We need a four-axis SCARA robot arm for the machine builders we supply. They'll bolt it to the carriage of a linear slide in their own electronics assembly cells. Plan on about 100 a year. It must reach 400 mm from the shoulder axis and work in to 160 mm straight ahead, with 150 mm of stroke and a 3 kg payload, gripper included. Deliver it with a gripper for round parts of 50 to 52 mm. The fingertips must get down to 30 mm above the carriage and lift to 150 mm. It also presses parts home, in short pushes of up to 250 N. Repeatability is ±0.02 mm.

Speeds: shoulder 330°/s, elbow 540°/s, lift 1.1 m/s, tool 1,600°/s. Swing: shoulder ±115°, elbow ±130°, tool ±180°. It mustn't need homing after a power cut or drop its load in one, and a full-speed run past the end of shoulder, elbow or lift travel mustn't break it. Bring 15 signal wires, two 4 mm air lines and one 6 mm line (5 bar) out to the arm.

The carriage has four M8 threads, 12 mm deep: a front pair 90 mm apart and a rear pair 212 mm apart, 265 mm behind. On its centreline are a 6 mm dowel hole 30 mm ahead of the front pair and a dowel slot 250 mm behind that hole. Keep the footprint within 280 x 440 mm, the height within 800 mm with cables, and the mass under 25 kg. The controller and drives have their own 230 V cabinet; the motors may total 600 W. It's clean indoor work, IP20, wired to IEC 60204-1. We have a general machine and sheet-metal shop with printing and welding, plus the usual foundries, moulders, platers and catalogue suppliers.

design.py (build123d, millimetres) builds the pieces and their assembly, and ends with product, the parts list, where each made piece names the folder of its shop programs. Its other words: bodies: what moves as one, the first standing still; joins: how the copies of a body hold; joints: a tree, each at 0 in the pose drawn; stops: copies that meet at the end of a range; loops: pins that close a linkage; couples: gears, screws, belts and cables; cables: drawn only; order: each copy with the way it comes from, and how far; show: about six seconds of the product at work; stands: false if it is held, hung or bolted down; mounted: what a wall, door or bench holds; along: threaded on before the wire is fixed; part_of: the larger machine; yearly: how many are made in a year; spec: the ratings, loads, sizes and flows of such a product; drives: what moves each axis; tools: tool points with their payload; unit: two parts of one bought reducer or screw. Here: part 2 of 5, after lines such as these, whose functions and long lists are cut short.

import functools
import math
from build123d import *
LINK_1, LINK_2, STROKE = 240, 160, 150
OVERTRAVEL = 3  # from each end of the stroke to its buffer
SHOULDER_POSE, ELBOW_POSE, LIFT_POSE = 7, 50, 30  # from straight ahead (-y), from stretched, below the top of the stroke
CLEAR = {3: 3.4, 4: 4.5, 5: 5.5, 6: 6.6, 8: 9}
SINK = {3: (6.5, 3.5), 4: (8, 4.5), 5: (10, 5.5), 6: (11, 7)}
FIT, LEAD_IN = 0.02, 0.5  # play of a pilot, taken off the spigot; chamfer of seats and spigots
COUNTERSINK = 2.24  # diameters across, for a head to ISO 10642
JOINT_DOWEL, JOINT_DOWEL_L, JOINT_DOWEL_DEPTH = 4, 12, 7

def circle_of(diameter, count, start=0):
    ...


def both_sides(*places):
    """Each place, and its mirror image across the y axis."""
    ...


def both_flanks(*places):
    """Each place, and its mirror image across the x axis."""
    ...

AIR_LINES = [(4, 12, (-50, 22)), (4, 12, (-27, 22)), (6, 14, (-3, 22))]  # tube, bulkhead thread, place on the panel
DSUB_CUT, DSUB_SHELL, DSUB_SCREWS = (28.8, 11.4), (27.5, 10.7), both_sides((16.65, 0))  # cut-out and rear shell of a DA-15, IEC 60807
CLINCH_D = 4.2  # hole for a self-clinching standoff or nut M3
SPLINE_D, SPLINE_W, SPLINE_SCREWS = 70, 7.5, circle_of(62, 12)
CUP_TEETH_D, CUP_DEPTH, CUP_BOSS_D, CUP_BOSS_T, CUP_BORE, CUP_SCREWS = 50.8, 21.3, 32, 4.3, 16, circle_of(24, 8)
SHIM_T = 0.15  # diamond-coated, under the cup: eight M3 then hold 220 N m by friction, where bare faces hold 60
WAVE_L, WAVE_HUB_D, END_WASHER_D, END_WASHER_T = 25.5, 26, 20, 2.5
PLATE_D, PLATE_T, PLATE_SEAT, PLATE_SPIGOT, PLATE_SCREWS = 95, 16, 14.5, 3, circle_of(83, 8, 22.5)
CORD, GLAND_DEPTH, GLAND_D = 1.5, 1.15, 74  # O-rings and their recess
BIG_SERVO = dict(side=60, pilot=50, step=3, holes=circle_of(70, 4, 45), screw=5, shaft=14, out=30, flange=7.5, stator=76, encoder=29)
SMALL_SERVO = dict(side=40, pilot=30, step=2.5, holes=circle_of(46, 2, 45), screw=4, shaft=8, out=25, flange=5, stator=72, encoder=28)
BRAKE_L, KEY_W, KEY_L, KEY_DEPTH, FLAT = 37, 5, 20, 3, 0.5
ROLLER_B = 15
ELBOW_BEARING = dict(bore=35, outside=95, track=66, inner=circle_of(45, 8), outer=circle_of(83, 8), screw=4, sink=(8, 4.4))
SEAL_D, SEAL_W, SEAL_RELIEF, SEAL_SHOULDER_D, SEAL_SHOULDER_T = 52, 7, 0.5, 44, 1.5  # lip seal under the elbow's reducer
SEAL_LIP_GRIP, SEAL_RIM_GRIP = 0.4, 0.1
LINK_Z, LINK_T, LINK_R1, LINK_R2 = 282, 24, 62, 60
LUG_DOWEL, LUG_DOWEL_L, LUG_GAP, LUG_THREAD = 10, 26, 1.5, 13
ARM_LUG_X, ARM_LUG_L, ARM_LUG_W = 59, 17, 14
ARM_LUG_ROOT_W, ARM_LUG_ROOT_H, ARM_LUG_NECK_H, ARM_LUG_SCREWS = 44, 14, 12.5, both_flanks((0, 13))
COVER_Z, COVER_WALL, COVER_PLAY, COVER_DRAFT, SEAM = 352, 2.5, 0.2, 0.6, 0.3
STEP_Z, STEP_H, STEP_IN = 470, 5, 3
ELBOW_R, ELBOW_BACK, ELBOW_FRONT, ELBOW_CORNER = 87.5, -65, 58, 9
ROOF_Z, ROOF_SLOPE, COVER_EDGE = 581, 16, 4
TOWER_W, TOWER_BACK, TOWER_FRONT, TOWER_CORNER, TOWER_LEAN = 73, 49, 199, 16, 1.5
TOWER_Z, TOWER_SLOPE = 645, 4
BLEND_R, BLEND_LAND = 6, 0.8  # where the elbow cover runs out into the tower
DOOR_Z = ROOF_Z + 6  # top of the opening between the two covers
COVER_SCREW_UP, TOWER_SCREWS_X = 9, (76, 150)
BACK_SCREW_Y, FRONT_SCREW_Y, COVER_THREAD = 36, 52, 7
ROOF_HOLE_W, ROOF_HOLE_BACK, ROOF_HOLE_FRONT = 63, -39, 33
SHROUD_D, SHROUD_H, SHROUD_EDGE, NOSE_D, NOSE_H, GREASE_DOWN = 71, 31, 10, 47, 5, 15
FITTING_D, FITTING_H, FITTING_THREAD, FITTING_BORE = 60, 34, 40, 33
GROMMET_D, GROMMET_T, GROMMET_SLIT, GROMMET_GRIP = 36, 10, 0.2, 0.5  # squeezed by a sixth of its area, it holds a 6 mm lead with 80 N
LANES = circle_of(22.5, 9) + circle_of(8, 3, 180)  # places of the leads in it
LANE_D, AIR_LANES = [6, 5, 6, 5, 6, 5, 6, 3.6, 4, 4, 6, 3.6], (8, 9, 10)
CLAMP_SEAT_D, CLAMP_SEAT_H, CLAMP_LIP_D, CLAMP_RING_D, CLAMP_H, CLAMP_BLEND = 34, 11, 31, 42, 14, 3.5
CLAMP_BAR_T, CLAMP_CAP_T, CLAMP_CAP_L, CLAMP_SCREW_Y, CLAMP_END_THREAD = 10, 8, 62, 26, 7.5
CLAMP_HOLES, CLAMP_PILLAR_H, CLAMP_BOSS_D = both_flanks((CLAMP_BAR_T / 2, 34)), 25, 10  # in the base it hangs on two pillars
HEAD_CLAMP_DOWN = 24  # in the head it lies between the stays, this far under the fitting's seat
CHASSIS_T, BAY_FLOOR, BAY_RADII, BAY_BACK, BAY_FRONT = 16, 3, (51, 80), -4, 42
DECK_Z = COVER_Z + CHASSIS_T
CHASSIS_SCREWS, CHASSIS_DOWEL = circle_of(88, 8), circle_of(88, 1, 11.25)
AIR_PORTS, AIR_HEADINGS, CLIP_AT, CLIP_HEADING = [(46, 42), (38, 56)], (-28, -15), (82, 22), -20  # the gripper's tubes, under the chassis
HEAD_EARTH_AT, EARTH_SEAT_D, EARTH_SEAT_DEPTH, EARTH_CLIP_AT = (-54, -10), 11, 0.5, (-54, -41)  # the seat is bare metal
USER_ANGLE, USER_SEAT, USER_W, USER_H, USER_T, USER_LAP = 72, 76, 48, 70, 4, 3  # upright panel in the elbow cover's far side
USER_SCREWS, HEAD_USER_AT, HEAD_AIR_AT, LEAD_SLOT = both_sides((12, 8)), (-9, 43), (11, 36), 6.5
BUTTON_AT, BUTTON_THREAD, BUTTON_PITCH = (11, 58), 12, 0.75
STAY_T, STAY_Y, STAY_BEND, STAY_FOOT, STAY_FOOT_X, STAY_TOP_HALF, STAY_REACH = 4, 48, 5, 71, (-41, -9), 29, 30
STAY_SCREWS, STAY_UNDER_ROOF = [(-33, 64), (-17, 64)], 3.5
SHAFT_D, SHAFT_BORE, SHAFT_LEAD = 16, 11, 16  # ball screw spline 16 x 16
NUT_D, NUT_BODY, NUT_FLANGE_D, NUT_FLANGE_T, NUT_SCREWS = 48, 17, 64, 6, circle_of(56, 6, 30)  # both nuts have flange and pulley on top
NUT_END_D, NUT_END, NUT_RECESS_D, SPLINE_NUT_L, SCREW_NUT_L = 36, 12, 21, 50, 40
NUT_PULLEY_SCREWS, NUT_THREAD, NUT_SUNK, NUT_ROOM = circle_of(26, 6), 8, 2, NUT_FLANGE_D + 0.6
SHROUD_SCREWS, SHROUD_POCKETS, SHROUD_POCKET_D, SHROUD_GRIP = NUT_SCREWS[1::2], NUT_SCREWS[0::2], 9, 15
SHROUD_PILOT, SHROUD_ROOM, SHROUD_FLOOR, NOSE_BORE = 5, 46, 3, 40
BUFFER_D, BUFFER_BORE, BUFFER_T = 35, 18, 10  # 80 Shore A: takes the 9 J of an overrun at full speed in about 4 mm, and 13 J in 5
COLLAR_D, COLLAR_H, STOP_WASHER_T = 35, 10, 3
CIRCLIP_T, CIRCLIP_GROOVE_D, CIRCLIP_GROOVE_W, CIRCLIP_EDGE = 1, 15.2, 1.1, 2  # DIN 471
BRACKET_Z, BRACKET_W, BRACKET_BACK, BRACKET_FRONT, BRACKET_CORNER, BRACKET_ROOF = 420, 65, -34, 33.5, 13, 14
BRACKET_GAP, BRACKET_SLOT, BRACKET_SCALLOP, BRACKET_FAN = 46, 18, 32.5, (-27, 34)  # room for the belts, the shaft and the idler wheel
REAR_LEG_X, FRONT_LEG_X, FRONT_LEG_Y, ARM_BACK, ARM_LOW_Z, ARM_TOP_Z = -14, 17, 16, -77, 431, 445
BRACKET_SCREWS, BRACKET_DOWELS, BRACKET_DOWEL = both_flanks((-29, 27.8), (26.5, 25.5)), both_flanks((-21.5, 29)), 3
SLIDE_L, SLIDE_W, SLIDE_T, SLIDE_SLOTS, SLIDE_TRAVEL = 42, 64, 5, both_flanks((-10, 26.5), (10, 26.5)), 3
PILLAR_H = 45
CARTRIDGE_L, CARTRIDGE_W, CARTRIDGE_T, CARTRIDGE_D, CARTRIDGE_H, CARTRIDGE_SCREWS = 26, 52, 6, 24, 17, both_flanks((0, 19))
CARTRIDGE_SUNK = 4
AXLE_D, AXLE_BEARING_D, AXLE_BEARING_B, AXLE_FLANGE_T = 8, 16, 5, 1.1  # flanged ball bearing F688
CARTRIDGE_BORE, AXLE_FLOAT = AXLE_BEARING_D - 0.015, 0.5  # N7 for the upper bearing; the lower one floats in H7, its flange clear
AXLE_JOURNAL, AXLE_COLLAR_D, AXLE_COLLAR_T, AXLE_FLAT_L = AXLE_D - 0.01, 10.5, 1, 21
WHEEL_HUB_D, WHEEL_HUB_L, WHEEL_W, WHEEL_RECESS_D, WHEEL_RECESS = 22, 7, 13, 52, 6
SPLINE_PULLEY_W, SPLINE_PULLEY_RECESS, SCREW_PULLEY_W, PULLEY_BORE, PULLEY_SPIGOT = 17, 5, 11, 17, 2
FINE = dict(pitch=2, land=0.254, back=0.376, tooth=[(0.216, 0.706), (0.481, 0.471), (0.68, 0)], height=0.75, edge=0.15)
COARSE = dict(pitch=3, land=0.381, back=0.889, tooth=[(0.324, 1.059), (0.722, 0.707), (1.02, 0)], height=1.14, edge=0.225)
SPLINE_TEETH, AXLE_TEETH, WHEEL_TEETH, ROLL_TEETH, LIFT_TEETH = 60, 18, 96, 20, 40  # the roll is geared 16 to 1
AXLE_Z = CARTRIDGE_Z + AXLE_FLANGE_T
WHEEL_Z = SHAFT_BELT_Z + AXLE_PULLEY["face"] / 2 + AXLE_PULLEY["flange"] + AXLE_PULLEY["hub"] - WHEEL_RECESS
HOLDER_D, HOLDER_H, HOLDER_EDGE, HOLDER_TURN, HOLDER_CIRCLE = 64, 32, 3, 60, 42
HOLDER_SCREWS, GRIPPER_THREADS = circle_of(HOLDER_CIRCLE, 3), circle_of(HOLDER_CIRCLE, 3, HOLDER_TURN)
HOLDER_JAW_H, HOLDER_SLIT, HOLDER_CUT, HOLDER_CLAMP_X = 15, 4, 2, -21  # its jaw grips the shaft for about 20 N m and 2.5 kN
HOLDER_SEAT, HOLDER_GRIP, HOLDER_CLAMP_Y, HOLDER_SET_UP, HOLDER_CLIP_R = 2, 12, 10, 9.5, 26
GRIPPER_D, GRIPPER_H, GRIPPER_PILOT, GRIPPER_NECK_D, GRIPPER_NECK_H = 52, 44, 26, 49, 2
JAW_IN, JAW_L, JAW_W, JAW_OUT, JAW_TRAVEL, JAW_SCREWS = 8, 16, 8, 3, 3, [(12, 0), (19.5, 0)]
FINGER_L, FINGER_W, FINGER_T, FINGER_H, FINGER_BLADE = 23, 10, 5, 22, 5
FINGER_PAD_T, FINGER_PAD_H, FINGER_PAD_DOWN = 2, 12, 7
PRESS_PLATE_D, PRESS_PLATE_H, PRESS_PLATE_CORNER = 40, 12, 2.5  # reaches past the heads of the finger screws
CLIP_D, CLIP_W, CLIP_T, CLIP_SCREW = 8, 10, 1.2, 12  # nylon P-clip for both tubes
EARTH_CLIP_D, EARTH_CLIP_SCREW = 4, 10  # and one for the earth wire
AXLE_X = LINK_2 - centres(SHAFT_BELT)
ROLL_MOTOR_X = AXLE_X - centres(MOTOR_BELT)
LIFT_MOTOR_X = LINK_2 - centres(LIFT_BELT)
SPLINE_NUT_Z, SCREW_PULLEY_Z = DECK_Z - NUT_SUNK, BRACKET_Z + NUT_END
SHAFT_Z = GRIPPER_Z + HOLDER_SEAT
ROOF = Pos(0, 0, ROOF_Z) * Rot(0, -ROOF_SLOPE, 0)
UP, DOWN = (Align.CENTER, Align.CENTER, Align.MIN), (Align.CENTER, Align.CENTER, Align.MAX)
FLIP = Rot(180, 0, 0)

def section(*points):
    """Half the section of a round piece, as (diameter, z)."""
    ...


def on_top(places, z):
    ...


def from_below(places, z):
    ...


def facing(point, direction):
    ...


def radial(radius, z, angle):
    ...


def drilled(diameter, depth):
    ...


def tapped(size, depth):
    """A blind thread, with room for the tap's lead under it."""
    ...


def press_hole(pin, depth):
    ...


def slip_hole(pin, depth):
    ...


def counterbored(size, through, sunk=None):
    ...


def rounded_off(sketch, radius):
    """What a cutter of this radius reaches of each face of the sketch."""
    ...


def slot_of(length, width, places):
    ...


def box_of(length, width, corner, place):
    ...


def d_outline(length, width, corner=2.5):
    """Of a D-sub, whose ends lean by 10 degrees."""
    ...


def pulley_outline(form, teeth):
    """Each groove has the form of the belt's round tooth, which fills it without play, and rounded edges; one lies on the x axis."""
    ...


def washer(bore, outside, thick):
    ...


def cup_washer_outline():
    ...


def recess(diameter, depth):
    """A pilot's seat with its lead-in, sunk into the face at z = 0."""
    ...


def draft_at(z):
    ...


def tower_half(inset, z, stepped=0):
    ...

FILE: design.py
def elbow_plan(inset, z, stepped=0):
    """A circle about the elbow, cut flat behind and in front; the step leaves the front flat where it is. Outside, it blends into the tower."""
    inward = inset + draft_at(z)
    back, front = ELBOW_BACK + inward + stepped, ELBOW_FRONT - inward
    with BuildSketch() as plan:
        Circle(ELBOW_R - inward - stepped)
        with Locations(((back + front) / 2, 0)):
            Rectangle(front - back, 3 * ELBOW_R, mode=Mode.INTERSECT)
        fillet(plan.vertices(), ELBOW_CORNER - inset)
        if not inset:
            half = tower_half(-SEAM - BLEND_LAND, z, stepped)
            with Locations((front, 0)):
                Rectangle(6 * BLEND_R, 2 * half)
            fillet(plan.vertices().filter_by(lambda v: v.X > 0 and abs(abs(v.Y) - half) < 0.01), BLEND_R)
    return plan.sketch


def tower_plan(inset, z, stepped=0):
    """The step runs out in the front corners."""
    back, front = TOWER_BACK + inset + draft_at(z), TOWER_FRONT - inset - (z - COVER_Z) * math.tan(math.radians(TOWER_LEAN))
    with BuildSketch() as plan:
        with Locations(((back + front) / 2, 0)):
            Rectangle(front - back, 2 * tower_half(inset, z, stepped))
        fillet(plan.vertices().group_by(Axis.X)[-1], TOWER_CORNER - inset - stepped)
        fillet(plan.vertices().group_by(Axis.X)[0], COVER_EDGE + 0.5 - inset)
    return plan.sketch


def stepped_levels(inset, top=TOWER_Z + 20):
    """Heights at which a cover's outline changes, and how far it has stepped in there."""
    drop = inset / 3
    return [(COVER_Z - (inset != 0), 0), (STEP_Z - drop, 0), (STEP_Z + STEP_H - drop, STEP_IN), (top, STEP_IN)]


@functools.cache
def elbow_body(inset):
    with BuildPart() as body:
        loft([Pos(0, 0, z - COVER_Z) * elbow_plan(inset, z, stepped) for z, stepped in stepped_levels(inset)], ruled=True)
        split(bisect_by=Plane(Pos(0, 0, -COVER_Z) * ROOF * Pos(0, 0, -inset)), keep=Keep.BOTTOM)
        fillet(body.faces().sort_by(Axis.Z)[-1].edges(), COVER_EDGE - inset)
    return body.part


@functools.cache
def tower_body(inset):
    top = Pos(TOWER_BACK, 0, TOWER_Z - COVER_Z) * Rot(0, TOWER_SLOPE, 0) * Pos(0, 0, -inset)
    with BuildPart() as body:
        loft([Pos(0, 0, z - COVER_Z) * tower_plan(inset, z, stepped) for z, stepped in stepped_levels(inset)], ruled=True)
        split(bisect_by=Plane(top), keep=Keep.BOTTOM)
        fillet(body.faces().sort_by(Axis.Z)[-1].edges(), COVER_EDGE - inset)
    return body.part


def doorway(inset, top):
    """The tower's cross-section, just behind the place where the covers meet."""
    jamb = [(tower_half(inset, z, stepped), z - COVER_Z) for z, stepped in stepped_levels(inset, top)]
    with BuildSketch(Plane.YZ.offset(TOWER_BACK - 1)) as opening:
        Polygon(*jamb, *[(-y, z) for y, z in reversed(jamb)], align=None)
    return opening.sketch


def screw_inset(inset):
    """Inset 0 is a cover's outside at the screws; the chassis' edge stands upright, clear of the cover at the deck."""
    return inset + draft_at(DECK_Z if inset else COVER_Z + COVER_SCREW_UP)


def elbow_screw_places(inset):
    ends = [(ELBOW_BACK + screw_inset(inset), BACK_SCREW_Y, -1), (ELBOW_FRONT - screw_inset(inset), FRONT_SCREW_Y, 1)]
    return [facing((x, side * y, COVER_SCREW_UP), (way, 0, 0)) for x, y, way in ends for side in (-1, 1)]


def tower_screw_places(inset):
    return [facing((x, side * (TOWER_W / 2 - screw_inset(inset)), COVER_SCREW_UP), (0, side, 0)) for x in TOWER_SCREWS_X for side in (-1, 1)]


USER_FACE = Rot(0, 0, USER_ANGLE) * Location(Plane((USER_SEAT, 0, 0), x_dir=(0, 1, 0), z_dir=(1, 0, 0)))  # from the chassis' underside


@functools.cache
def elbow_outside():
    """The blends end on a land at the tower's sides, and a third runs up from the roof to the tower's back."""
    wall = TOWER_BACK + draft_at(DOOR_Z) - SEAM
    foot = Pos(wall, 0, ROOF_Z - COVER_Z + wall * math.tan(math.radians(ROOF_SLOPE)))
    flat = 2 * (tower_half(0, DOOR_Z, STEP_IN) - COVER_EDGE - BLEND_R)
    ridge = [foot * Pos(0, 0, z) * Rot(0, -ROOF_SLOPE, 0) * Rot(0, 0, 90) * slot_of(flat + 2 * out, 2 * out, [(0, 0)])
             for z, out in ((-0.2, BLEND_R), (0.25 * BLEND_R, 0.4 * BLEND_R), (0.75 * BLEND_R, BLEND_LAND))]
    with BuildPart() as outside:
        add(elbow_body(0))
        split(bisect_by=Plane(Pos(ELBOW_FRONT + BLEND_R - 0.5, 0) * Rot(0, 90 - COVER_DRAFT, 0)), keep=Keep.BOTTOM)
        loft(ridge)
    return outside.part


def user_notch():
    half = USER_W / 2 - USER_LAP
    with BuildSketch(Plane(USER_FACE)) as notch:
        Polygon((-half - 1, -1), (half + 1, -1), (half, USER_H - USER_LAP), (-half, USER_H - USER_LAP), align=None)
        fillet(notch.vertices().group_by(Axis.Y)[-1], 3)
    return notch.sketch


def elbow_moulding():
    with BuildSketch(Plane.XY.offset(ROOF_Z - 20 - COVER_Z)) as hole:
        with Locations(((ROOF_HOLE_BACK + ROOF_HOLE_FRONT) / 2, 0)):
            SlotOverall(ROOF_HOLE_FRONT - ROOF_HOLE_BACK + 1, ROOF_HOLE_W + 1)
    with BuildPart() as cover:
        add(elbow_outside())
        add(elbow_body(COVER_WALL), mode=Mode.SUBTRACT)
        add(tower_body(-SEAM), mode=Mode.SUBTRACT)
        extrude(doorway(-SEAM, DOOR_Z + 2), 15, dir=(1, 0, 0), mode=Mode.SUBTRACT)
        extrude(user_notch(), ELBOW_R - USER_SEAT + 1, mode=Mode.SUBTRACT)
        extrude(hole.sketch, 50, taper=1.5, mode=Mode.SUBTRACT)
    return cover.part


def make_elbow_cover():
    with BuildPart() as cover:
        add(elbow_moulding())
        with Locations(*elbow_screw_places(0)):
            Cylinder(CLEAR[3] / 2, 3 * COVER_WALL, mode=Mode.SUBTRACT)
    return cover.part


def tower_moulding():
    """Open toward the elbow; its sides end flush with the inside of the elbow cover."""
    flush = [(ELBOW_FRONT - COVER_WALL - draft_at(z), z - COVER_Z) for z in (COVER_Z, DOOR_Z)]
    with BuildSketch(Plane.XZ) as behind:
        Polygon(*flush, *[(0, z) for _, z in reversed(flush)], align=None)
    with BuildPart() as tower:
        add(tower_body(0))
        add(tower_body(COVER_WALL), mode=Mode.SUBTRACT)
        extrude(doorway(COVER_WALL, DOOR_Z), 15, dir=(1, 0, 0), mode=Mode.SUBTRACT)
        extrude(behind.sketch, TOWER_W, both=True, mode=Mode.SUBTRACT)
    return tower.part


def make_tower():
    with BuildPart() as tower:
        add(tower_moulding())
        with Locations(*tower_screw_places(0)):
            Cylinder(CLEAR[4] / 2, 3 * COVER_WALL, mode=Mode.SUBTRACT)
    return tower.part


def chassis_outline():
    inset = COVER_WALL + COVER_PLAY
    front, half = ELBOW_FRONT - inset - draft_at(DECK_Z), tower_half(inset, DECK_Z)
    with BuildSketch() as plan:
        add(elbow_plan(inset, DECK_Z))
        add(tower_plan(inset, DECK_Z))
        with Locations(*both_flanks((front + 1.5, half + 1.5))):  # relief for the covers' corner
            Circle(3.5, mode=Mode.SUBTRACT)
        with Locations(Rot(0, 0, USER_ANGLE) * Pos(USER_SEAT, 0)):
            Rectangle(ELBOW_R, ELBOW_R, align=(Align.MIN, Align.CENTER), mode=Mode.SUBTRACT)
    return plan.sketch


ARM_LUG_H, ARM_LUG_HOLES = COVER_Z - LINK_Z - LINK_T - LUG_GAP, [(ARM_LUG_X + x, y) for x, y in ARM_LUG_SCREWS]
CHASSIS_CLIP = Pos(*CLIP_AT) * Rot(0, 0, CLIP_HEADING - 90) * FLIP
CLIP_THREAD = tuple((CHASSIS_CLIP * Pos(CLIP_SCREW, 0)).position)[:2]
EARTH_CLIP_THREAD = (EARTH_CLIP_AT[0] + EARTH_CLIP_SCREW, EARTH_CLIP_AT[1])
USER_THREADS = [USER_FACE * Pos(x, y) for x, y in USER_SCREWS]
PILLARS = [(ROLL_MOTOR_X + x, y) for x, y in SLIDE_SLOTS]
STAY_THREADS = both_flanks(*STAY_SCREWS)


def at_shaft(places):
    return [(LINK_2 + x, y) for x, y in places]


def chassis_bay():
    """Lightens the wing that carries only the cover."""
    inner, outer = BAY_RADII
    with BuildSketch() as plan:
        Circle(outer)
        Circle(inner, mode=Mode.SUBTRACT)
        with Locations((BAY_BACK, 0)):
            Rectangle(BAY_FRONT - BAY_BACK, outer, align=(Align.MIN, Align.MAX), mode=Mode.INTERSECT)
    return rounded_off(plan.sketch, 8.2)


def cartridge_bed():
    return box_of(CARTRIDGE_L + SLIDE_TRAVEL + 1, CARTRIDGE_W + 0.2, 4, (AXLE_X, 0))


def cartridge_slots():
    window = slot_of(CARTRIDGE_D + SLIDE_TRAVEL + 1, CARTRIDGE_D + 0.5, [(AXLE_X, 0)])
    return window + slot_of(CLEAR[4] + SLIDE_TRAVEL, CLEAR[4], [(AXLE_X + x, y) for x, y in CARTRIDGE_SCREWS])


def make_chassis():
    with BuildPart() as chassis:
        extrude(chassis_outline(), CHASSIS_T)
        add(FLIP * recess(GLAND_D, CHASSIS_T), mode=Mode.SUBTRACT)
        add(Pos(LINK_2, 0, CHASSIS_T - NUT_SUNK) * recess(NUT_D, CHASSIS_T), mode=Mode.SUBTRACT)
        with on_top([(LINK_2, 0)], CHASSIS_T):
            drilled(NUT_ROOM, NUT_SUNK)
        extrude(Pos(0, 0, CHASSIS_T) * cartridge_bed(), -CARTRIDGE_SUNK, mode=Mode.SUBTRACT)
        extrude(cartridge_slots(), CHASSIS_T, mode=Mode.SUBTRACT)
        extrude(Pos(0, 0, BAY_FLOOR) * chassis_bay(), CHASSIS_T, dir=(0, 0, 1), mode=Mode.SUBTRACT)
        with on_top(CHASSIS_SCREWS, CHASSIS_T):
            counterbored(4, CHASSIS_T)
        with from_below(CHASSIS_DOWEL, 0):
            drilled(JOINT_DOWEL, JOINT_DOWEL_DEPTH)
        with from_below(at_shaft(NUT_SCREWS), 0):
            drilled(CLEAR[4], CHASSIS_T)
        with from_below([CLIP_THREAD], 0):
            tapped(4, 10)
        with from_below(at_shaft(BRACKET_SCREWS), 0):
            counterbored(4, CHASSIS_T)
        with on_top(ARM_LUG_HOLES, CHASSIS_T):
            counterbored(6, CHASSIS_T)
        with from_below([(ARM_LUG_X, 0)], 0):
            drilled(LUG_DOWEL, CHASSIS_T)
        with from_below(AIR_PORTS, 0):
            drilled(5, CHASSIS_T)
        with on_top([*PLATE_SCREWS, *PILLARS, *STAY_THREADS, HEAD_EARTH_AT, EARTH_CLIP_THREAD], CHASSIS_T):
            tapped(4, 10)
        with on_top([HEAD_EARTH_AT], CHASSIS_T):
            drilled(EARTH_SEAT_D, EARTH_SEAT_DEPTH)
        with on_top(at_shaft(BRACKET_DOWELS), CHASSIS_T):
            press_hole(BRACKET_DOWEL, 6)
        with Locations(*elbow_screw_places(COVER_WALL + COVER_PLAY)):
            tapped(3, COVER_THREAD)
        with Locations(*tower_screw_places(COVER_WALL + COVER_PLAY), *USER_THREADS):
            tapped(4, COVER_THREAD)
    return chassis.part


def arm_lug_outline():
    """Seen along the arm; z = 0 is the chassis' underside."""
    side = [(ARM_LUG_ROOT_W / 2, 0), (ARM_LUG_ROOT_W / 2, -ARM_LUG_ROOT_H), (ARM_LUG_W / 2, ARM_LUG_NECK_H - ARM_LUG_H), (ARM_LUG_W / 2, -ARM_LUG_H)]
    with BuildSketch(Plane.YZ) as front:
        Polygon(*[(-y, z) for y, z in side], *reversed(side), align=None)
        fillet(front.vertices().group_by(Axis.Y)[1], 6.5)
    return front.sketch


def make_elbow_lug():
    with BuildPart() as lug:
        extrude(arm_lug_outline(), ARM_LUG_L / 2, both=True)
        with on_top(ARM_LUG_SCREWS, 0):
            tapped(6, LUG_THREAD)
        press_hole(LUG_DOWEL, LUG_DOWEL_L / 2 + 1)
    return lug.part


HEAD_USER = Pos(*HEAD_USER_AT) * Rot(0, 0, 90)
HEAD_JACK_SCREWS = [tuple((HEAD_USER * Pos(x, y)).position)[:2] for x, y in DSUB_SCREWS]


def user_panel_outline():
    """The D-sub's lead slips in through a slot from the edge."""
    with BuildSketch() as plan:
        add(box_of(USER_W, USER_H, 2, (0, USER_H / 2)))
        with Locations(*USER_SCREWS):
            Circle(CLEAR[4] / 2, mode=Mode.SUBTRACT)
        with Locations(HEAD_AIR_AT):
            Circle(AIR_LINES[2][1] / 2 + 0.2, mode=Mode.SUBTRACT)
        add(HEAD_USER * d_outline(*DSUB_CUT), mode=Mode.SUBTRACT)
        with Locations(HEAD_USER_AT):
            Rectangle(USER_W, LEAD_SLOT, align=(Align.MAX, Align.CENTER), mode=Mode.SUBTRACT)
    return plan.sketch


def make_user_panel():
    with BuildPart() as panel:
        extrude(user_panel_outline(), USER_T)
        with on_top(HEAD_JACK_SCREWS, USER_T):
            drilled(3, USER_T)
        with on_top([BUTTON_AT], USER_T):
            drilled(BUTTON_THREAD, USER_T)
    return panel.part


def shroud_section():
    """z = 0 is the chassis' underside; the end of the spline nut's ring centres it."""
    pilot, low, floor = NUT_D + 0.1, -SHROUD_H - NOSE_H, SHROUD_FLOOR - SHROUD_H
    return [(NOSE_BORE, low), (NOSE_D - 2, low), (NOSE_D, low + 1), (NOSE_D, -SHROUD_H), (SHROUD_D, -SHROUD_H), (SHROUD_D, 0),
            (pilot + 2 * LEAD_IN, 0), (pilot, -LEAD_IN), (pilot, -SHROUD_PILOT), (SHROUD_ROOM, -SHROUD_PILOT), (SHROUD_ROOM, floor), (NOSE_BORE, floor)]


def make_shroud():
    with BuildPart() as shroud:
        revolve(section(*shroud_section()), Axis.Z)
        fillet(shroud.edges().filter_by(GeomType.CIRCLE).group_by(SortBy.RADIUS)[-1].sort_by(Axis.Z)[0], SHROUD_EDGE)
        with from_below(SHROUD_SCREWS, -SHROUD_H):
            counterbored(4, SHROUD_H, SHROUD_H - SHROUD_GRIP)
        with on_top(SHROUD_POCKETS, 0):
            drilled(SHROUD_POCKET_D, SHROUD_PILOT)
        with Locations(radial(SHROUD_D / 2, -GREASE_DOWN, -90)):
            drilled(4, SHROUD_D / 2 - 10)
    return shroud.part


def bracket_outline(back):
    with BuildSketch() as plan:
        with Locations(((back + BRACKET_FRONT) / 2, 0)):
            Rectangle(BRACKET_FRONT - back, BRACKET_W)
        fillet(plan.vertices().group_by(Axis.X)[-1], BRACKET_CORNER)
    return plan.sketch


def bracket_roof():
    """Scalloped round the idler wheel, and slotted behind so that it goes on round the shaft."""
    with BuildSketch() as plan:
        add(bracket_outline(BRACKET_BACK))
        with Locations((AXLE_X - LINK_2, 0)):
            Circle(BRACKET_SCALLOP, mode=Mode.SUBTRACT)
        Rectangle(-BRACKET_BACK, BRACKET_SLOT, align=(Align.MAX, Align.CENTER), mode=Mode.SUBTRACT)
    return plan.sketch


def bracket_posts(back):
    """What stands clear of the nuts' flanges and the belts: the rear legs, with the arms if back is theirs, and the front legs."""
    (fan_x, fan_y), gap = BRACKET_FAN, BRACKET_GAP / 2
    with BuildSketch() as plan:
        add(bracket_outline(back))
        Circle(NUT_ROOM / 2, mode=Mode.SUBTRACT)
        Polygon((0, fan_y), (fan_x, gap), (back, gap), (back, -gap), (fan_x, -gap), (0, -fan_y), align=None, mode=Mode.SUBTRACT)
        with Locations((REAR_LEG_X, 0)):
            Rectangle(FRONT_LEG_X - REAR_LEG_X, BRACKET_W, align=(Align.MIN, Align.CENTER), mode=Mode.SUBTRACT)
        Rectangle(BRACKET_FRONT, 2 * FRONT_LEG_Y, align=(Align.MIN, Align.CENTER), mode=Mode.SUBTRACT)
    return plan.sketch


def bracket_rear(back):
    return Sketch(bracket_posts(back).faces().sort_by(Axis.X)[:2])


BRACKET_H, ARM_LOW, ARM_TOP = (z - DECK_Z for z in (BRACKET_Z, ARM_LOW_Z, ARM_TOP_Z))
ARM_THREADS = [(LIFT_MOTOR_X - LINK_2 + x, y) for x, y in SLIDE_SLOTS]


def make_nut_bracket():
    """Stands on four legs over the spline pulley and holds the screw nut; the rear legs rise to two arms for the lift motor."""
    with BuildPart() as bracket:
        extrude(Pos(0, 0, BRACKET_H) * bracket_roof(), BRACKET_ROOF, dir=(0, 0, -1))
        extrude(bracket_posts(BRACKET_BACK), BRACKET_H, dir=(0, 0, 1))
        extrude(Pos(0, 0, BRACKET_H) * bracket_rear(BRACKET_BACK), ARM_TOP - BRACKET_H, dir=(0, 0, 1))
        extrude(Pos(0, 0, ARM_LOW) * bracket_rear(ARM_BACK), ARM_TOP - ARM_LOW, dir=(0, 0, 1))
        add(Pos(0, 0, BRACKET_H) * recess(NUT_D, BRACKET_ROOF), mode=Mode.SUBTRACT)
        with on_top(NUT_SCREWS, BRACKET_H):
            tapped(4, 9.5)
        with on_top(ARM_THREADS, ARM_TOP):
            tapped(4, 10)
        with from_below(BRACKET_SCREWS, 0):
            tapped(4, 10)
        with from_below(BRACKET_DOWELS, 0):
            slip_hole(BRACKET_DOWEL, 6)
    return bracket.part


def slide_outline():
    with BuildSketch() as plan:
        RectangleRounded(SLIDE_L, SLIDE_W, 2)
        Circle(SMALL_SERVO["pilot"] / 2 + 0.2, mode=Mode.SUBTRACT)
        with Locations(*SLIDE_SLOTS):
            SlotOverall(CLEAR[4] + SLIDE_TRAVEL, CLEAR[4], mode=Mode.SUBTRACT)
    return plan.sketch


def make_slide_plate():
    with BuildPart() as plate:
        extrude(slide_outline(), SLIDE_T)
        with on_top(SMALL_SERVO["holes"], SLIDE_T):
            drilled(4, SLIDE_T)
    return plate.part


def make_cartridge():
    with BuildPart() as cartridge:
        extrude(box_of(CARTRIDGE_L, CARTRIDGE_W, 4, (0, 0)), -CARTRIDGE_T)
        Cylinder(CARTRIDGE_D / 2, CARTRIDGE_H, align=DOWN)
        drilled(CARTRIDGE_BORE, CARTRIDGE_H)
        with from_below([(0, 0)], -CARTRIDGE_H):
            drilled(AXLE_BEARING_D, AXLE_BEARING_B)
        with on_top(CARTRIDGE_SCREWS, 0):
            drilled(4, CARTRIDGE_T)
    return cartridge.part


SPACER_L = CARTRIDGE_H + AXLE_FLOAT + 2 * AXLE_FLANGE_T - 2 * AXLE_BEARING_B
AXLE_LOW = 0.5 - SPACER_L - 2 * AXLE_BEARING_B  # ends inside the lower bearing, for the end screw to clamp
AXLE_TOP = WHEEL_Z + WHEEL_W + WHEEL_HUB_L - AXLE_Z


def axle_section():
    """z = 0 is the underside of its collar, on the upper bearing's inner ring."""
    d, c = AXLE_JOURNAL, LEAD_IN
    return [(0, AXLE_LOW), (d - 2 * c, AXLE_LOW), (d, AXLE_LOW + c), (d, 0), (AXLE_COLLAR_D, 0), (AXLE_COLLAR_D, AXLE_COLLAR_T), (d, AXLE_COLLAR_T),
            (d, AXLE_TOP - c), (d - 2 * c, AXLE_TOP), (0, AXLE_TOP)]


def make_axle():
    with BuildPart() as axle:
        revolve(section(*axle_section()), Axis.Z)
        with Locations((AXLE_D - FLAT, 0, AXLE_TOP)):
            Box(AXLE_D, AXLE_D, AXLE_FLAT_L, align=DOWN, mode=Mode.SUBTRACT)
        with from_below([(0, 0)], AXLE_LOW):
            tapped(4, 9)
    return axle.part


def make_bearing_spacer():
    return washer(AXLE_D + 0.1, AXLE_COLLAR_D, SPACER_L)


WHEEL_SET_UP = WHEEL_W + WHEEL_HUB_L / 2


def make_idler_wheel():
    """Its recess covers the hub of the axle's pulley."""
    with BuildPart() as wheel:
        extrude(pulley_outline(FINE, WHEEL_TEETH), WHEEL_W)
        Cylinder(WHEEL_HUB_D / 2, WHEEL_W + WHEEL_HUB_L, align=UP)
        with from_below([(0, 0)], 0):
            drilled(WHEEL_RECESS_D, WHEEL_RECESS)
        add(Pos(0, 0, WHEEL_RECESS) * FLIP * recess(AXLE_D, WHEEL_W + WHEEL_HUB_L), mode=Mode.SUBTRACT)
        with Locations(*[radial(WHEEL_HUB_D / 2, WHEEL_SET_UP, angle) for angle in (0, 90)]):
            drilled(4, WHEEL_HUB_D / 2)
    return wheel.part


def make_spline_pulley():
    with BuildPart() as pulley:
        extrude(pulley_outline(COARSE, SPLINE_TEETH), SPLINE_PULLEY_W)
        Hole(PULLEY_BORE / 2)
        add(FLIP * recess(NUT_END_D, SPLINE_PULLEY_RECESS), mode=Mode.SUBTRACT)
        with on_top(NUT_PULLEY_SCREWS, SPLINE_PULLEY_W):
            counterbored(3, SPLINE_PULLEY_W)
    return pulley.part


def make_screw_pulley():
    """z = 0 lies on the nut's end; the upper buffer lands on its top face."""
    spigot = NUT_RECESS_D - FIT
    with BuildPart() as pulley:
        extrude(pulley_outline(COARSE, LIFT_TEETH), SCREW_PULLEY_W)
        revolve(section((0, 0), (0, -PULLEY_SPIGOT), (spigot - 1, -PULLEY_SPIGOT), (spigot, LEAD_IN - PULLEY_SPIGOT), (spigot, 0)), Axis.Z)
        Hole(PULLEY_BORE / 2)
        with on_top(NUT_PULLEY_SCREWS, SCREW_PULLEY_W):
            counterbored(3, SCREW_PULLEY_W)
    return pulley.part


def make_buffer():
    return washer(BUFFER_BORE, BUFFER_D, BUFFER_T)


def make_stop_washer():
    return washer(SHAFT_D + 0.5, BUFFER_D, STOP_WASHER_T)


def grommet_outline():
    """Each lane is slit to the rim, so it goes round leads that have their plugs on; the lanes of all but the air tubes are cut small."""
    with BuildSketch() as plan:
        Circle(GROMMET_D / 2)
        for k, (lane, diameter) in enumerate(zip(LANES, LANE_D)):
            with Locations(Pos(*lane) * Rot(0, 0, math.degrees(math.atan2(lane[1], lane[0])))):
                Circle((diameter - GROMMET_GRIP * (k not in AIR_LANES)) / 2, mode=Mode.SUBTRACT)
                Rectangle(GROMMET_D, GROMMET_SLIT, align=(Align.MIN, Align.CENTER), mode=Mode.SUBTRACT)
    return plan.sketch


def make_grommet():
    with BuildPart() as grommet:
        extrude(grommet_outline(), GROMMET_T)
    return grommet.part


def clamp_outline(length, thick):
    """Half a ring between two ears; the halves meet at x = 0."""
    with BuildSketch() as plan:
        Circle(CLAMP_RING_D / 2)
        Rectangle(2 * thick, length)
        fillet(plan.vertices().filter_by(lambda v: abs(v.X - thick) < 0.01 and abs(v.Y) < CLAMP_RING_D / 2), CLAMP_BLEND)
        Rectangle(CLAMP_RING_D, length, align=(Align.MIN, Align.CENTER), mode=Mode.INTERSECT)
        Circle(CLAMP_LIP_D / 2, mode=Mode.SUBTRACT)
    return plan.sketch


def clamp_screw_places(x):
    return [facing((x, side * CLAMP_SCREW_Y, 0), (1, 0, 0)) for side in (-1, 1)]


def clamp_end_places(y):
    return [facing((CLAMP_BAR_T / 2, side * y, 0), (0, side, 0)) for side in (-1, 1)]

def make_clamp_bar():
    """The grommet lies between two lips."""
    with BuildPart() as bar:
        extrude(clamp_outline(2 * STAY_Y, CLAMP_BAR_T), CLAMP_H / 2, both=True)
        Cylinder(CLAMP_SEAT_D / 2, CLAMP_SEAT_H, mode=Mode.SUBTRACT)
        with on_top(CLAMP_HOLES, CLAMP_H / 2):
            drilled(CLEAR[4], CLAMP_H)
        with Locations(*clamp_screw_places(CLAMP_BAR_T)):
            drilled(4, CLAMP_BAR_T)
        with Locations(*clamp_end_places(STAY_Y)):
            tapped(4, CLAMP_END_THREAD)
    return bar.part


def make_clamp_cap():
    with BuildPart() as cap:
        extrude(clamp_outline(CLAMP_CAP_L, CLAMP_CAP_T), CLAMP_H / 2, both=True)
        Cylinder(CLAMP_SEAT_D / 2, CLAMP_SEAT_H, mode=Mode.SUBTRACT)
        with Locations(*clamp_screw_places(CLAMP_CAP_T)):
            drilled(CLEAR[4], CLAMP_CAP_T)
    return cap.part


def stay_frame(layer):
    """The top face of a stay's flange, from the deck; the two flanges lie one on the other."""
    return Pos(0, 0, -DECK_Z) * ROOF * Pos(0, 0, -STAY_UNDER_ROOF - layer * STAY_T)


HEAD_CLAMP = stay_frame(0) * Pos(0, 0, -HEAD_CLAMP_DOWN)
HEAD_CLAMP_SCREWS = [HEAD_CLAMP * at for at in clamp_end_places(STAY_Y + STAY_T)]


def stay_web(layer):
    """The flat between a stay's two bends, as (x, z), with a window that lightens it."""
    bend = STAY_BEND + STAY_T
    tops = [(stay_frame(layer) * Pos(x, 0, -bend - drop)).position
            for x, drop in ((STAY_TOP_HALF, 12), (STAY_TOP_HALF, 0), (-STAY_TOP_HALF, 0), (-STAY_TOP_HALF, 12))]
    back, front = STAY_FOOT_X
    with BuildSketch() as web:
        Polygon((back, bend), (front, bend), (front, bend + 12), *[(p.X, p.Z) for p in tops], (back, bend + 12), align=None)
        with BuildLine():
            FilletPolyline((-25, 90), (-4, 90), (12, 165), (-19, 165), radius=4, close=True)
        make_face(mode=Mode.SUBTRACT)
    return web.sketch


def conduit_stay(layer, side):
    """One leg of the portal that carries the conduit's fitting and the harness' clamp over the elbow motor."""
    bend, (back, front) = STAY_BEND + STAY_T, STAY_FOOT_X
    inner, outer = side * STAY_Y, side * (STAY_Y + STAY_T)
    top = stay_frame(layer)
    with BuildPart() as stay:
        extrude(Plane.XZ.offset(-inner) * stay_web(layer), STAY_T, dir=(0, side, 0))
        with BuildSketch(Plane.YZ.offset(back)):
            with BuildLine():
                Line((inner + side * bend, 0), (side * STAY_FOOT, 0))
                Polyline((side * STAY_FOOT, 0), (side * STAY_FOOT, STAY_T), (inner + side * bend, STAY_T))
                RadiusArc((inner + side * bend, STAY_T), (outer, bend), side * STAY_BEND)
                Line((outer, bend), (inner, bend))
                RadiusArc((inner, bend), (inner + side * bend, 0), -side * bend)
            make_face()
        extrude(amount=front - back, dir=(1, 0, 0))
        with BuildSketch(Plane(top * Location(Plane.YZ.offset(-STAY_TOP_HALF)))):
            with BuildLine():
                Polyline((outer - side * bend, 0), (-side * STAY_REACH, 0), (-side * STAY_REACH, -STAY_T), (outer - side * bend, -STAY_T))
                RadiusArc((outer - side * bend, -STAY_T), (inner, -bend), side * STAY_BEND)
                Line((inner, -bend), (outer, -bend))
                RadiusArc((outer, -bend), (outer - side * bend, 0), -side * bend)
            make_face()
        extrude(amount=2 * STAY_TOP_HALF, dir=Plane(top).x_dir)
        with Locations(top):
            drilled(FITTING_THREAD + 0.5, STAY_T)
        with on_top([(x, side * y) for x, y in STAY_SCREWS], STAY_T):
            drilled(CLEAR[4], STAY_T)
        with Locations(HEAD_CLAMP_SCREWS[side > 0]):
            drilled(CLEAR[4], STAY_T)
    return stay.part


def make_right_stay():
    return conduit_stay(0, -1)


def make_left_stay():
    return conduit_stay(1, 1)


def holder_section():
    """The shaft's end stands on the shoulder in its bore."""
    pilot, c, edge = GRIPPER_PILOT - FIT, LEAD_IN, HOLDER_EDGE
    return [(SHAFT_BORE, -2), (pilot - 2 * c, -2), (pilot, c - 2), (pilot, 0), (HOLDER_D - 2 * edge, 0), (HOLDER_D, edge), (HOLDER_D, HOLDER_H - edge),
            (HOLDER_D - 2 * edge, HOLDER_H), (SHAFT_D + 2 * c, HOLDER_H), (SHAFT_D, HOLDER_H - c), (SHAFT_D, HOLDER_SEAT), (SHAFT_BORE, HOLDER_SEAT)]


HOLDER_JAW_Z = HOLDER_H - HOLDER_JAW_H
HOLDER_CLAMP = facing((HOLDER_CLAMP_X, HOLDER_CLAMP_Y, HOLDER_JAW_Z + HOLDER_JAW_H / 2), (0, 1, 0))
HOLDER_CLIP = Rot(0, 0, -HOLDER_TURN) * Pos(0, -HOLDER_CLIP_R, HOLDER_H) * Rot(0, 0, 90)
HOLDER_CLIP_THREAD = tuple((HOLDER_CLIP * Pos(CLIP_SCREW, 0)).position)[:2]


def make_tool_holder():
    """A slit clamp hub. Two cuts free a jaw, which hinges behind the first counterbore; a set screw on the shaft's flat clocks the tool."""
    with BuildPart() as holder:
        revolve(section(*holder_section()), Axis.Z)
        with on_top(HOLDER_SCREWS, HOLDER_H):
            counterbored(4, HOLDER_H, HOLDER_H - HOLDER_GRIP)
        with on_top(HOLDER_SCREWS[:1], HOLDER_H):
            Box(HOLDER_D, HOLDER_SLIT, HOLDER_JAW_H, align=(Align.MAX, Align.CENTER, Align.MAX), mode=Mode.SUBTRACT)
        with Locations((0, HOLDER_D / 2, HOLDER_JAW_Z)):
            Box(2 * HOLDER_D, HOLDER_D, HOLDER_CUT, align=DOWN, mode=Mode.SUBTRACT)
        with Locations(HOLDER_CLAMP):
            Cylinder(SINK[5][0] / 2, HOLDER_D, align=UP, mode=Mode.SUBTRACT)
            drilled(CLEAR[5], HOLDER_CLAMP_Y)
            drilled(5, HOLDER_D)
        with Locations(radial(HOLDER_D / 2, HOLDER_SET_UP, 90)):
            drilled(6, HOLDER_D / 2)
        with on_top([HOLDER_CLIP_THREAD], HOLDER_H):
            tapped(4, 8)
    return holder.part


def finger_outline():
    """Seen from the side: x points out from the gripper's axis, y down from the jaw."""
    tip = JAW_IN + FINGER_L
    with BuildSketch() as plan:
        Polygon((JAW_IN, 0), (tip, 0), (tip, FINGER_H), (tip - FINGER_BLADE + 2, FINGER_H), (tip - FINGER_BLADE, FINGER_H - 3),
                (tip - FINGER_BLADE, FINGER_T), (JAW_IN, FINGER_T), align=None)
        fillet(plan.vertices().filter_by(lambda v: abs(v.Y - FINGER_T) < 0.01 and v.X > JAW_IN + 1), 1.5)
    return plan.sketch


def make_finger():
    with BuildPart() as finger:
        extrude(finger_outline(), FINGER_W)
        with Locations(*[facing((x, FINGER_T, FINGER_W / 2), (0, 1, 0)) for x, _ in JAW_SCREWS]):
            drilled(CLEAR[3], FINGER_T)
    return finger.part


def make_finger_pad():
    with BuildPart() as pad:
        Box(FINGER_PAD_H, FINGER_W, FINGER_PAD_T, align=UP)
    return pad.part


def press_plate_outline():
    """A star between the jaws, notched so that the fingers clear it when they are shut."""
    with BuildSketch() as plan:
        Circle(PRESS_PLATE_D / 2)
        with Locations(*[Rot(0, 0, angle) * Pos(JAW_IN - 2 + PRESS_PLATE_D / 2, 0) for angle in JAW_ANGLES]):
            RectangleRounded(PRESS_PLATE_D, FINGER_W + 1, PRESS_PLATE_CORNER, mode=Mode.SUBTRACT)
    return plan.sketch


def make_press_plate():
    """Bonded to the gripper's end face; it bears on the part's top."""
    with BuildPart() as plate:
        extrude(press_plate_outline(), PRESS_PLATE_H)
    return plate.part


# ---- Bought: fasteners and seals

SOCKET = {3: 2.5, 4: 3, 5: 4, 6: 5, 8: 6}
SMALL_SOCKET = {3: 1.5, 4: 2, 6: 3}
CAP_D = {3: 5.5, 4: 7, 5: 8.5, 6: 10, 8: 13}
WASHER_M4, WASHER_M8, THICK_WASHER_M8, WIDE_WASHER_M4 = (4.3, 9, 0.8), (8.4, 16, 1.6), (8.4, 21, 4), (4.3, 12, 1)
SPRING_WASHER, TOOTHED_WASHER = (4.6, 7.6, 0.9), (4.3, 8, 0.5)


def hexagon(flats, z, height, mode=Mode.ADD):
    extrude(Pos(0, 0, z) * hexagon_outline(flats), height, mode=mode)


def hexagon_outline(flats):
    with BuildSketch() as plan:
        RegularPolygon(flats / 2, 6, major_radius=False)
    return plan.sketch


@functools.cache
def make_screw(standard, size, length):
    tip = 0.12 * size
    head, top, key, sunk = {
        "ISO4762": ([(CAP_D[size], 0), (CAP_D[size], 0.9 * size), (0.9 * CAP_D[size], size)], size, SOCKET[size], 0.55 * size),
        "ISO7380": ([(1.9 * size, 0), (1.9 * size, 0.08 * size), (1.7 * size, 0.25 * size), (1.3 * size, 0.44 * size), (0.8 * size, 0.55 * size)],
                    0.55 * size, 0.64 * size, 0.35 * size),
        "ISO10642": ([(COUNTERSINK * size, 0)], 0, 0.625 * size, 0.44 * size),
        "ISO4026": ([], 0, SMALL_SOCKET.get(size), 0.5 * size),
    }[standard]
    neck = (1 - COUNTERSINK) * size / 2 if standard == "ISO10642" else 0
    with BuildPart() as screw:
        revolve(section((0, -length), (size - 2 * tip, -length), (size, tip - length), (size, neck), *head, (0, top)), Axis.Z)
        hexagon(key, top - sunk, sunk, Mode.SUBTRACT)
    return screw.part


def make_dowel(diameter, length):
    with BuildPart() as pin:
        Cylinder(diameter / 2, length, align=UP)
        chamfer(pin.edges().filter_by(GeomType.CIRCLE), diameter / 10)
    return pin.part


def make_nut(thread, flats, height):
    with BuildPart() as nut:
        hexagon(flats, 0, height)
        Hole(thread / 2)
    return nut.part


def make_spring_washer():
    """Pressed flat."""
    _, outside, thick = SPRING_WASHER
    with BuildPart() as ring:
        add(washer(*SPRING_WASHER))
        with Locations(Pos(outside / 2, 0, thick / 2) * Rot(30, 0, 0)):
            Box(outside / 2, 0.3, 4 * thick, mode=Mode.SUBTRACT)
    return ring.part


def make_toothed_washer():
    """Its twisted teeth are pressed flat."""
    with BuildPart() as ring:
        add(washer(*TOOTHED_WASHER))
        with PolarLocations(TOOTHED_WASHER[1] / 2, 11):
            Box(1.8, 0.3, TOOTHED_WASHER[2], align=UP, mode=Mode.SUBTRACT)
    return ring.part


def make_o_ring(bore):
    with BuildPart() as ring:
        Torus((bore + CORD) / 2, CORD / 2)
    return ring.part


def make_pillar(thread, flats, length, stud, depth):
    with BuildPart() as pillar:
        hexagon(flats, 0, length)
        Cylinder(thread / 2, stud, align=DOWN)
        with Locations((0, 0, length)):
            drilled(thread, depth)
    return pillar.part


PILLAR, CLAMP_PILLAR, JACK_SCREW = (4, 7, PILLAR_H, 8, 8), (4, 7, CLAMP_PILLAR_H, 8, 8), (3, 5.5, 5, 6, 3.5)


def make_bumper(pad):
    """x runs out from the joint's axis."""
    with BuildPart() as bumper:
        Box(pad["length"], pad["thick"], pad["height"], align=UP)
    return bumper.part


def make_lip_seal():
    """z = 0 is its air side. Its lip and its rubber rim are drawn free, a little into the hub and the seat that they press on."""
    shaft, w = ELBOW_BEARING["bore"] - 2 * SEAL_LIP_GRIP, SEAL_W
    room = SEAL_D + 2 * SEAL_RIM_GRIP - shaft
    ring = [(0.93, 0), (1, 0.1), (1, 0.9), (0.93, 1), (0.76, 1), (0.72, 0.95), (0.72, 0.28)]
    lip = [(0.3, 0.28), (0.25, 0.42), (0.3, 0.56), (0.41, 0.66), (0.36, 0.88), (0.3, 0.95), (0.23, 0.95), (0, 0.72), (0.205, 0.28), (0.22, 0)]
    with BuildPart() as seal:
        revolve(section(*[(shaft + a * room, b * w) for a, b in ring], *[(shaft + 2 * a * w, b * w) for a, b in lip]), Axis.Z)
    return seal.part


def make_circlip():
    inner, lug, back, eye, gap = CIRCLIP_GROOVE_D / 2, 3.7, 2.2, 1.7, 3.3
    with BuildPart() as ring:
        with BuildSketch():
            with Locations((0, 0.2 * back)):
                Circle(inner + 0.8 * back)
            Rectangle(gap + 4 * eye, inner + lug, align=(Align.CENTER, Align.MAX))
            Circle(inner + lug, mode=Mode.INTERSECT)
            Circle(inner, mode=Mode.SUBTRACT)
            Rectangle(gap, inner + lug + 1, align=(Align.CENTER, Align.MAX), mode=Mode.SUBTRACT)
            with Locations(*both_sides((gap / 2 + eye, -9))):
                Circle(eye / 2, mode=Mode.SUBTRACT)
        extrude(amount=CIRCLIP_T)
    return ring.part


def make_p_clip(bore, screw):
    """What it holds runs along y, above the origin; its two legs are drawn shut."""
    loop = bore / 2 + CLIP_T
    with BuildPart() as clip:
        with BuildSketch(Plane.XZ):
            Rectangle(screw + CLIP_W / 2, 2 * CLIP_T, align=(Align.MIN, Align.MIN))
            with Locations((0, loop)):
                Circle(loop)
                Circle(bore / 2, mode=Mode.SUBTRACT)
        extrude(amount=CLIP_W / 2, both=True)
        fillet(clip.edges().filter_by(Axis.Z).group_by(Axis.X)[-1], 0.4 * CLIP_W)
        with on_top([(screw, 0)], 2 * CLIP_T):
            drilled(4.4, 2 * CLIP_T)
    return clip.part


def make_clinch_nut():
    with BuildPart() as nut:
        revolve(section((3, -0.9), (CLINCH_D, -0.9), (CLINCH_D, 0), (6.3, 0), (6.3, 1.5), (3, 1.5)), Axis.Z)
    return nut.part


def make_blanking_plug():
    with BuildPart() as plug:
        revolve(section((0, -12), (10, -12), (12, -11), (12, 0), (17, 0), (17, 2.5), (16, 3), (0, 3)), Axis.Z)
        hexagon(13, 3, 6)
    return plug.part


# ---- Bought: bearings and gearing

def make_outer_ring(bearing):
    track, lip, v, middle = bearing["track"] + 0.5, bearing["track"] - 0.44, 4, ROLLER_B / 2
    with BuildPart() as ring:
        revolve(section((track, 1.5), (lip, 1.5), (lip, 0.5), (track + 2, 0.5), (track + 2, 0), (bearing["outside"], 0), (bearing["outside"], ROLLER_B),
                        (track + 2, ROLLER_B), (track + 2, ROLLER_B - 0.5), (lip, ROLLER_B - 0.5), (lip, ROLLER_B - 1.5), (track, ROLLER_B - 1.5),
                        (track, middle + v), (track + 2 * v, middle), (track, middle - v)), Axis.Z)
        chamfer(ring.edges().filter_by(GeomType.CIRCLE).group_by(SortBy.RADIUS)[-1], 0.7)
        with on_top(bearing["outer"], ROLLER_B):
            drilled(CLEAR[bearing["screw"]], ROLLER_B)
            drilled(*bearing["sink"])
    return ring.part


def make_inner_ring(bearing):
    track, v, middle = bearing["track"], 4, ROLLER_B / 2
    with BuildPart() as ring:
        revolve(section((bearing["bore"], 0), (track - 0.5, 0), (track - 0.5, middle - v), (track, middle - v), (track + 2 * v, middle),
                        (track, middle + v),
                        (track - 0.5, middle + v), (track - 0.5, ROLLER_B), (bearing["bore"], ROLLER_B)), Axis.Z)
        chamfer(ring.edges().filter_by(GeomType.CIRCLE).group_by(SortBy.RADIUS)[0], 0.7)
        with on_top(bearing["inner"], ROLLER_B):
            drilled(bearing["screw"], ROLLER_B)
    return ring.part


def make_circular_spline():
    with BuildPart() as ring:
        Cylinder(SPLINE_D / 2, SPLINE_W, align=UP)
        chamfer(ring.edges().filter_by(GeomType.CIRCLE), 0.7)
        Hole(CUP_TEETH_D / 2 + 0.05)
        with on_top(SPLINE_SCREWS, SPLINE_W):
            drilled(3.5, SPLINE_W)
    return ring.part


CUP_INSIDE = CUP_TEETH_D - 2.2


def make_flexspline():
    teeth, wall, low = CUP_TEETH_D - 0.35, CUP_INSIDE + 1.2, -CUP_DEPTH
    with BuildPart() as cup:
        revolve(section((CUP_BORE, low), (CUP_BOSS_D, low), (CUP_BOSS_D, low + 0.3), (wall - 4, low + 0.3), (wall, low + 2.4), (wall, -0.6),
                        (teeth, 0), (teeth, SPLINE_W),
                        (CUP_INSIDE, SPLINE_W), (CUP_INSIDE, low + 2.7), (CUP_INSIDE - 3.6, low + 0.9), (CUP_BOSS_D, low + 0.9),
                        (CUP_BOSS_D, low + CUP_BOSS_T), (CUP_BORE, low + CUP_BOSS_T)), Axis.Z)
        with on_top(CUP_SCREWS, low + CUP_BOSS_T):
            drilled(3.5, CUP_BOSS_T)
    return cup.part


def make_friction_shim():
    with BuildPart() as shim:
        extrude(cup_washer_outline(), SHIM_T)
    return shim.part


def make_wave_generator():
    """The one-piece kind, which its maker bores and keys for the servo's shaft, with its thin ball bearing."""
    rim, width, track, bore = CUP_INSIDE - 0.1, SPLINE_W - 0.3, 41.6, BIG_SERVO["shaft"]
    with BuildPart() as plug:
        revolve(section((bore, 0), (rim, 0), (rim, width), (track + 2.8, width), (track + 2.8, width / 2), (track - 2.8, width / 2),
                        (track - 2.8, width),
                        (WAVE_HUB_D, width), (WAVE_HUB_D, WAVE_L), (bore, WAVE_L)), Axis.Z)
        with on_top(circle_of(track, 23), width / 2):
            Sphere(1.8)
        with Locations((bore / 2, 0, 0)):
            Box(2 * (KEY_W - KEY_DEPTH + 0.3), KEY_W, WAVE_L, align=UP, mode=Mode.SUBTRACT)
    return plug.part


def make_key():
    """z = 0 is the keyway's floor."""
    with BuildPart() as key:
        extrude(slot_of(KEY_L, KEY_W, [(0, 0)]), KEY_W)
    return key.part


def make_axle_bearing_outer():
    with BuildPart() as ring:
        revolve(section((12.1, 0), (AXLE_BEARING_D + 2, 0), (AXLE_BEARING_D + 2, AXLE_FLANGE_T), (AXLE_BEARING_D, AXLE_FLANGE_T),
                        (AXLE_BEARING_D, AXLE_BEARING_B),
                        (12.1, AXLE_BEARING_B), (12.1, 3.5), (14.1, 2.5), (12.1, 1.5)), Axis.Z)
    return ring.part


def make_axle_bearing_inner():
    with BuildPart() as ring:
        revolve(section((AXLE_D, 0), (10.6, 0), (10.6, 1.5), (12, 1.5), (14, 2.5), (12, 3.5), (10.6, 3.5), (10.6, AXLE_BEARING_B),
                        (AXLE_D, AXLE_BEARING_B)), Axis.Z)
    return ring.part


BALL_ROWS = (-11, 1)


def ball_rows(bore):
    return [point for z in BALL_ROWS for point in ((bore, z - 2), (bore + 4, z), (bore, z + 2))]


def make_nut_ring(hole):
    """The outer ring of a nut's support bearing; z = 0 is its flange's seat. The spline nut's is ordered with its flange tapped."""
    bore = NUT_END_D + 0.1
    with BuildPart() as ring:
        revolve(section((bore, -NUT_BODY), *ball_rows(bore), (bore, NUT_FLANGE_T), (NUT_FLANGE_D, NUT_FLANGE_T), (NUT_FLANGE_D, 0), (NUT_D, 0),
                        (NUT_D, LEAD_IN - NUT_BODY), (NUT_D - 1, -NUT_BODY)), Axis.Z)
        with on_top(NUT_SCREWS, NUT_FLANGE_T):
            drilled(hole, NUT_FLANGE_T)
    return ring.part


def make_shaft_nut(length):
    bore, low = SHAFT_D + 0.06, NUT_END - length
    with BuildPart() as nut:
        revolve(section((bore, low), (NUT_END_D, low), *ball_rows(NUT_END_D), (NUT_END_D, NUT_END - LEAD_IN), (NUT_END_D - 1, NUT_END),
                        (NUT_RECESS_D, NUT_END), (NUT_RECESS_D, NUT_END - 2.5), (bore, NUT_END - 2.5)), Axis.Z)
        with on_top(NUT_PULLEY_SCREWS, NUT_END):
            drilled(3, NUT_THREAD)
    return nut.part


SHAFT_FLAT_L, TOP_OVERRUN = 8, LIFT_POSE + OVERTRAVEL + BUFFER_T / 2
SPLINE_FROM = SPLINE_NUT_Z + NUT_END - SPLINE_NUT_L - TOP_OVERRUN - SHAFT_Z
HELIX_FROM = SCREW_PULLEY_Z - SCREW_NUT_L - SHAFT_LEAD / 2 - TOP_OVERRUN - SHAFT_Z
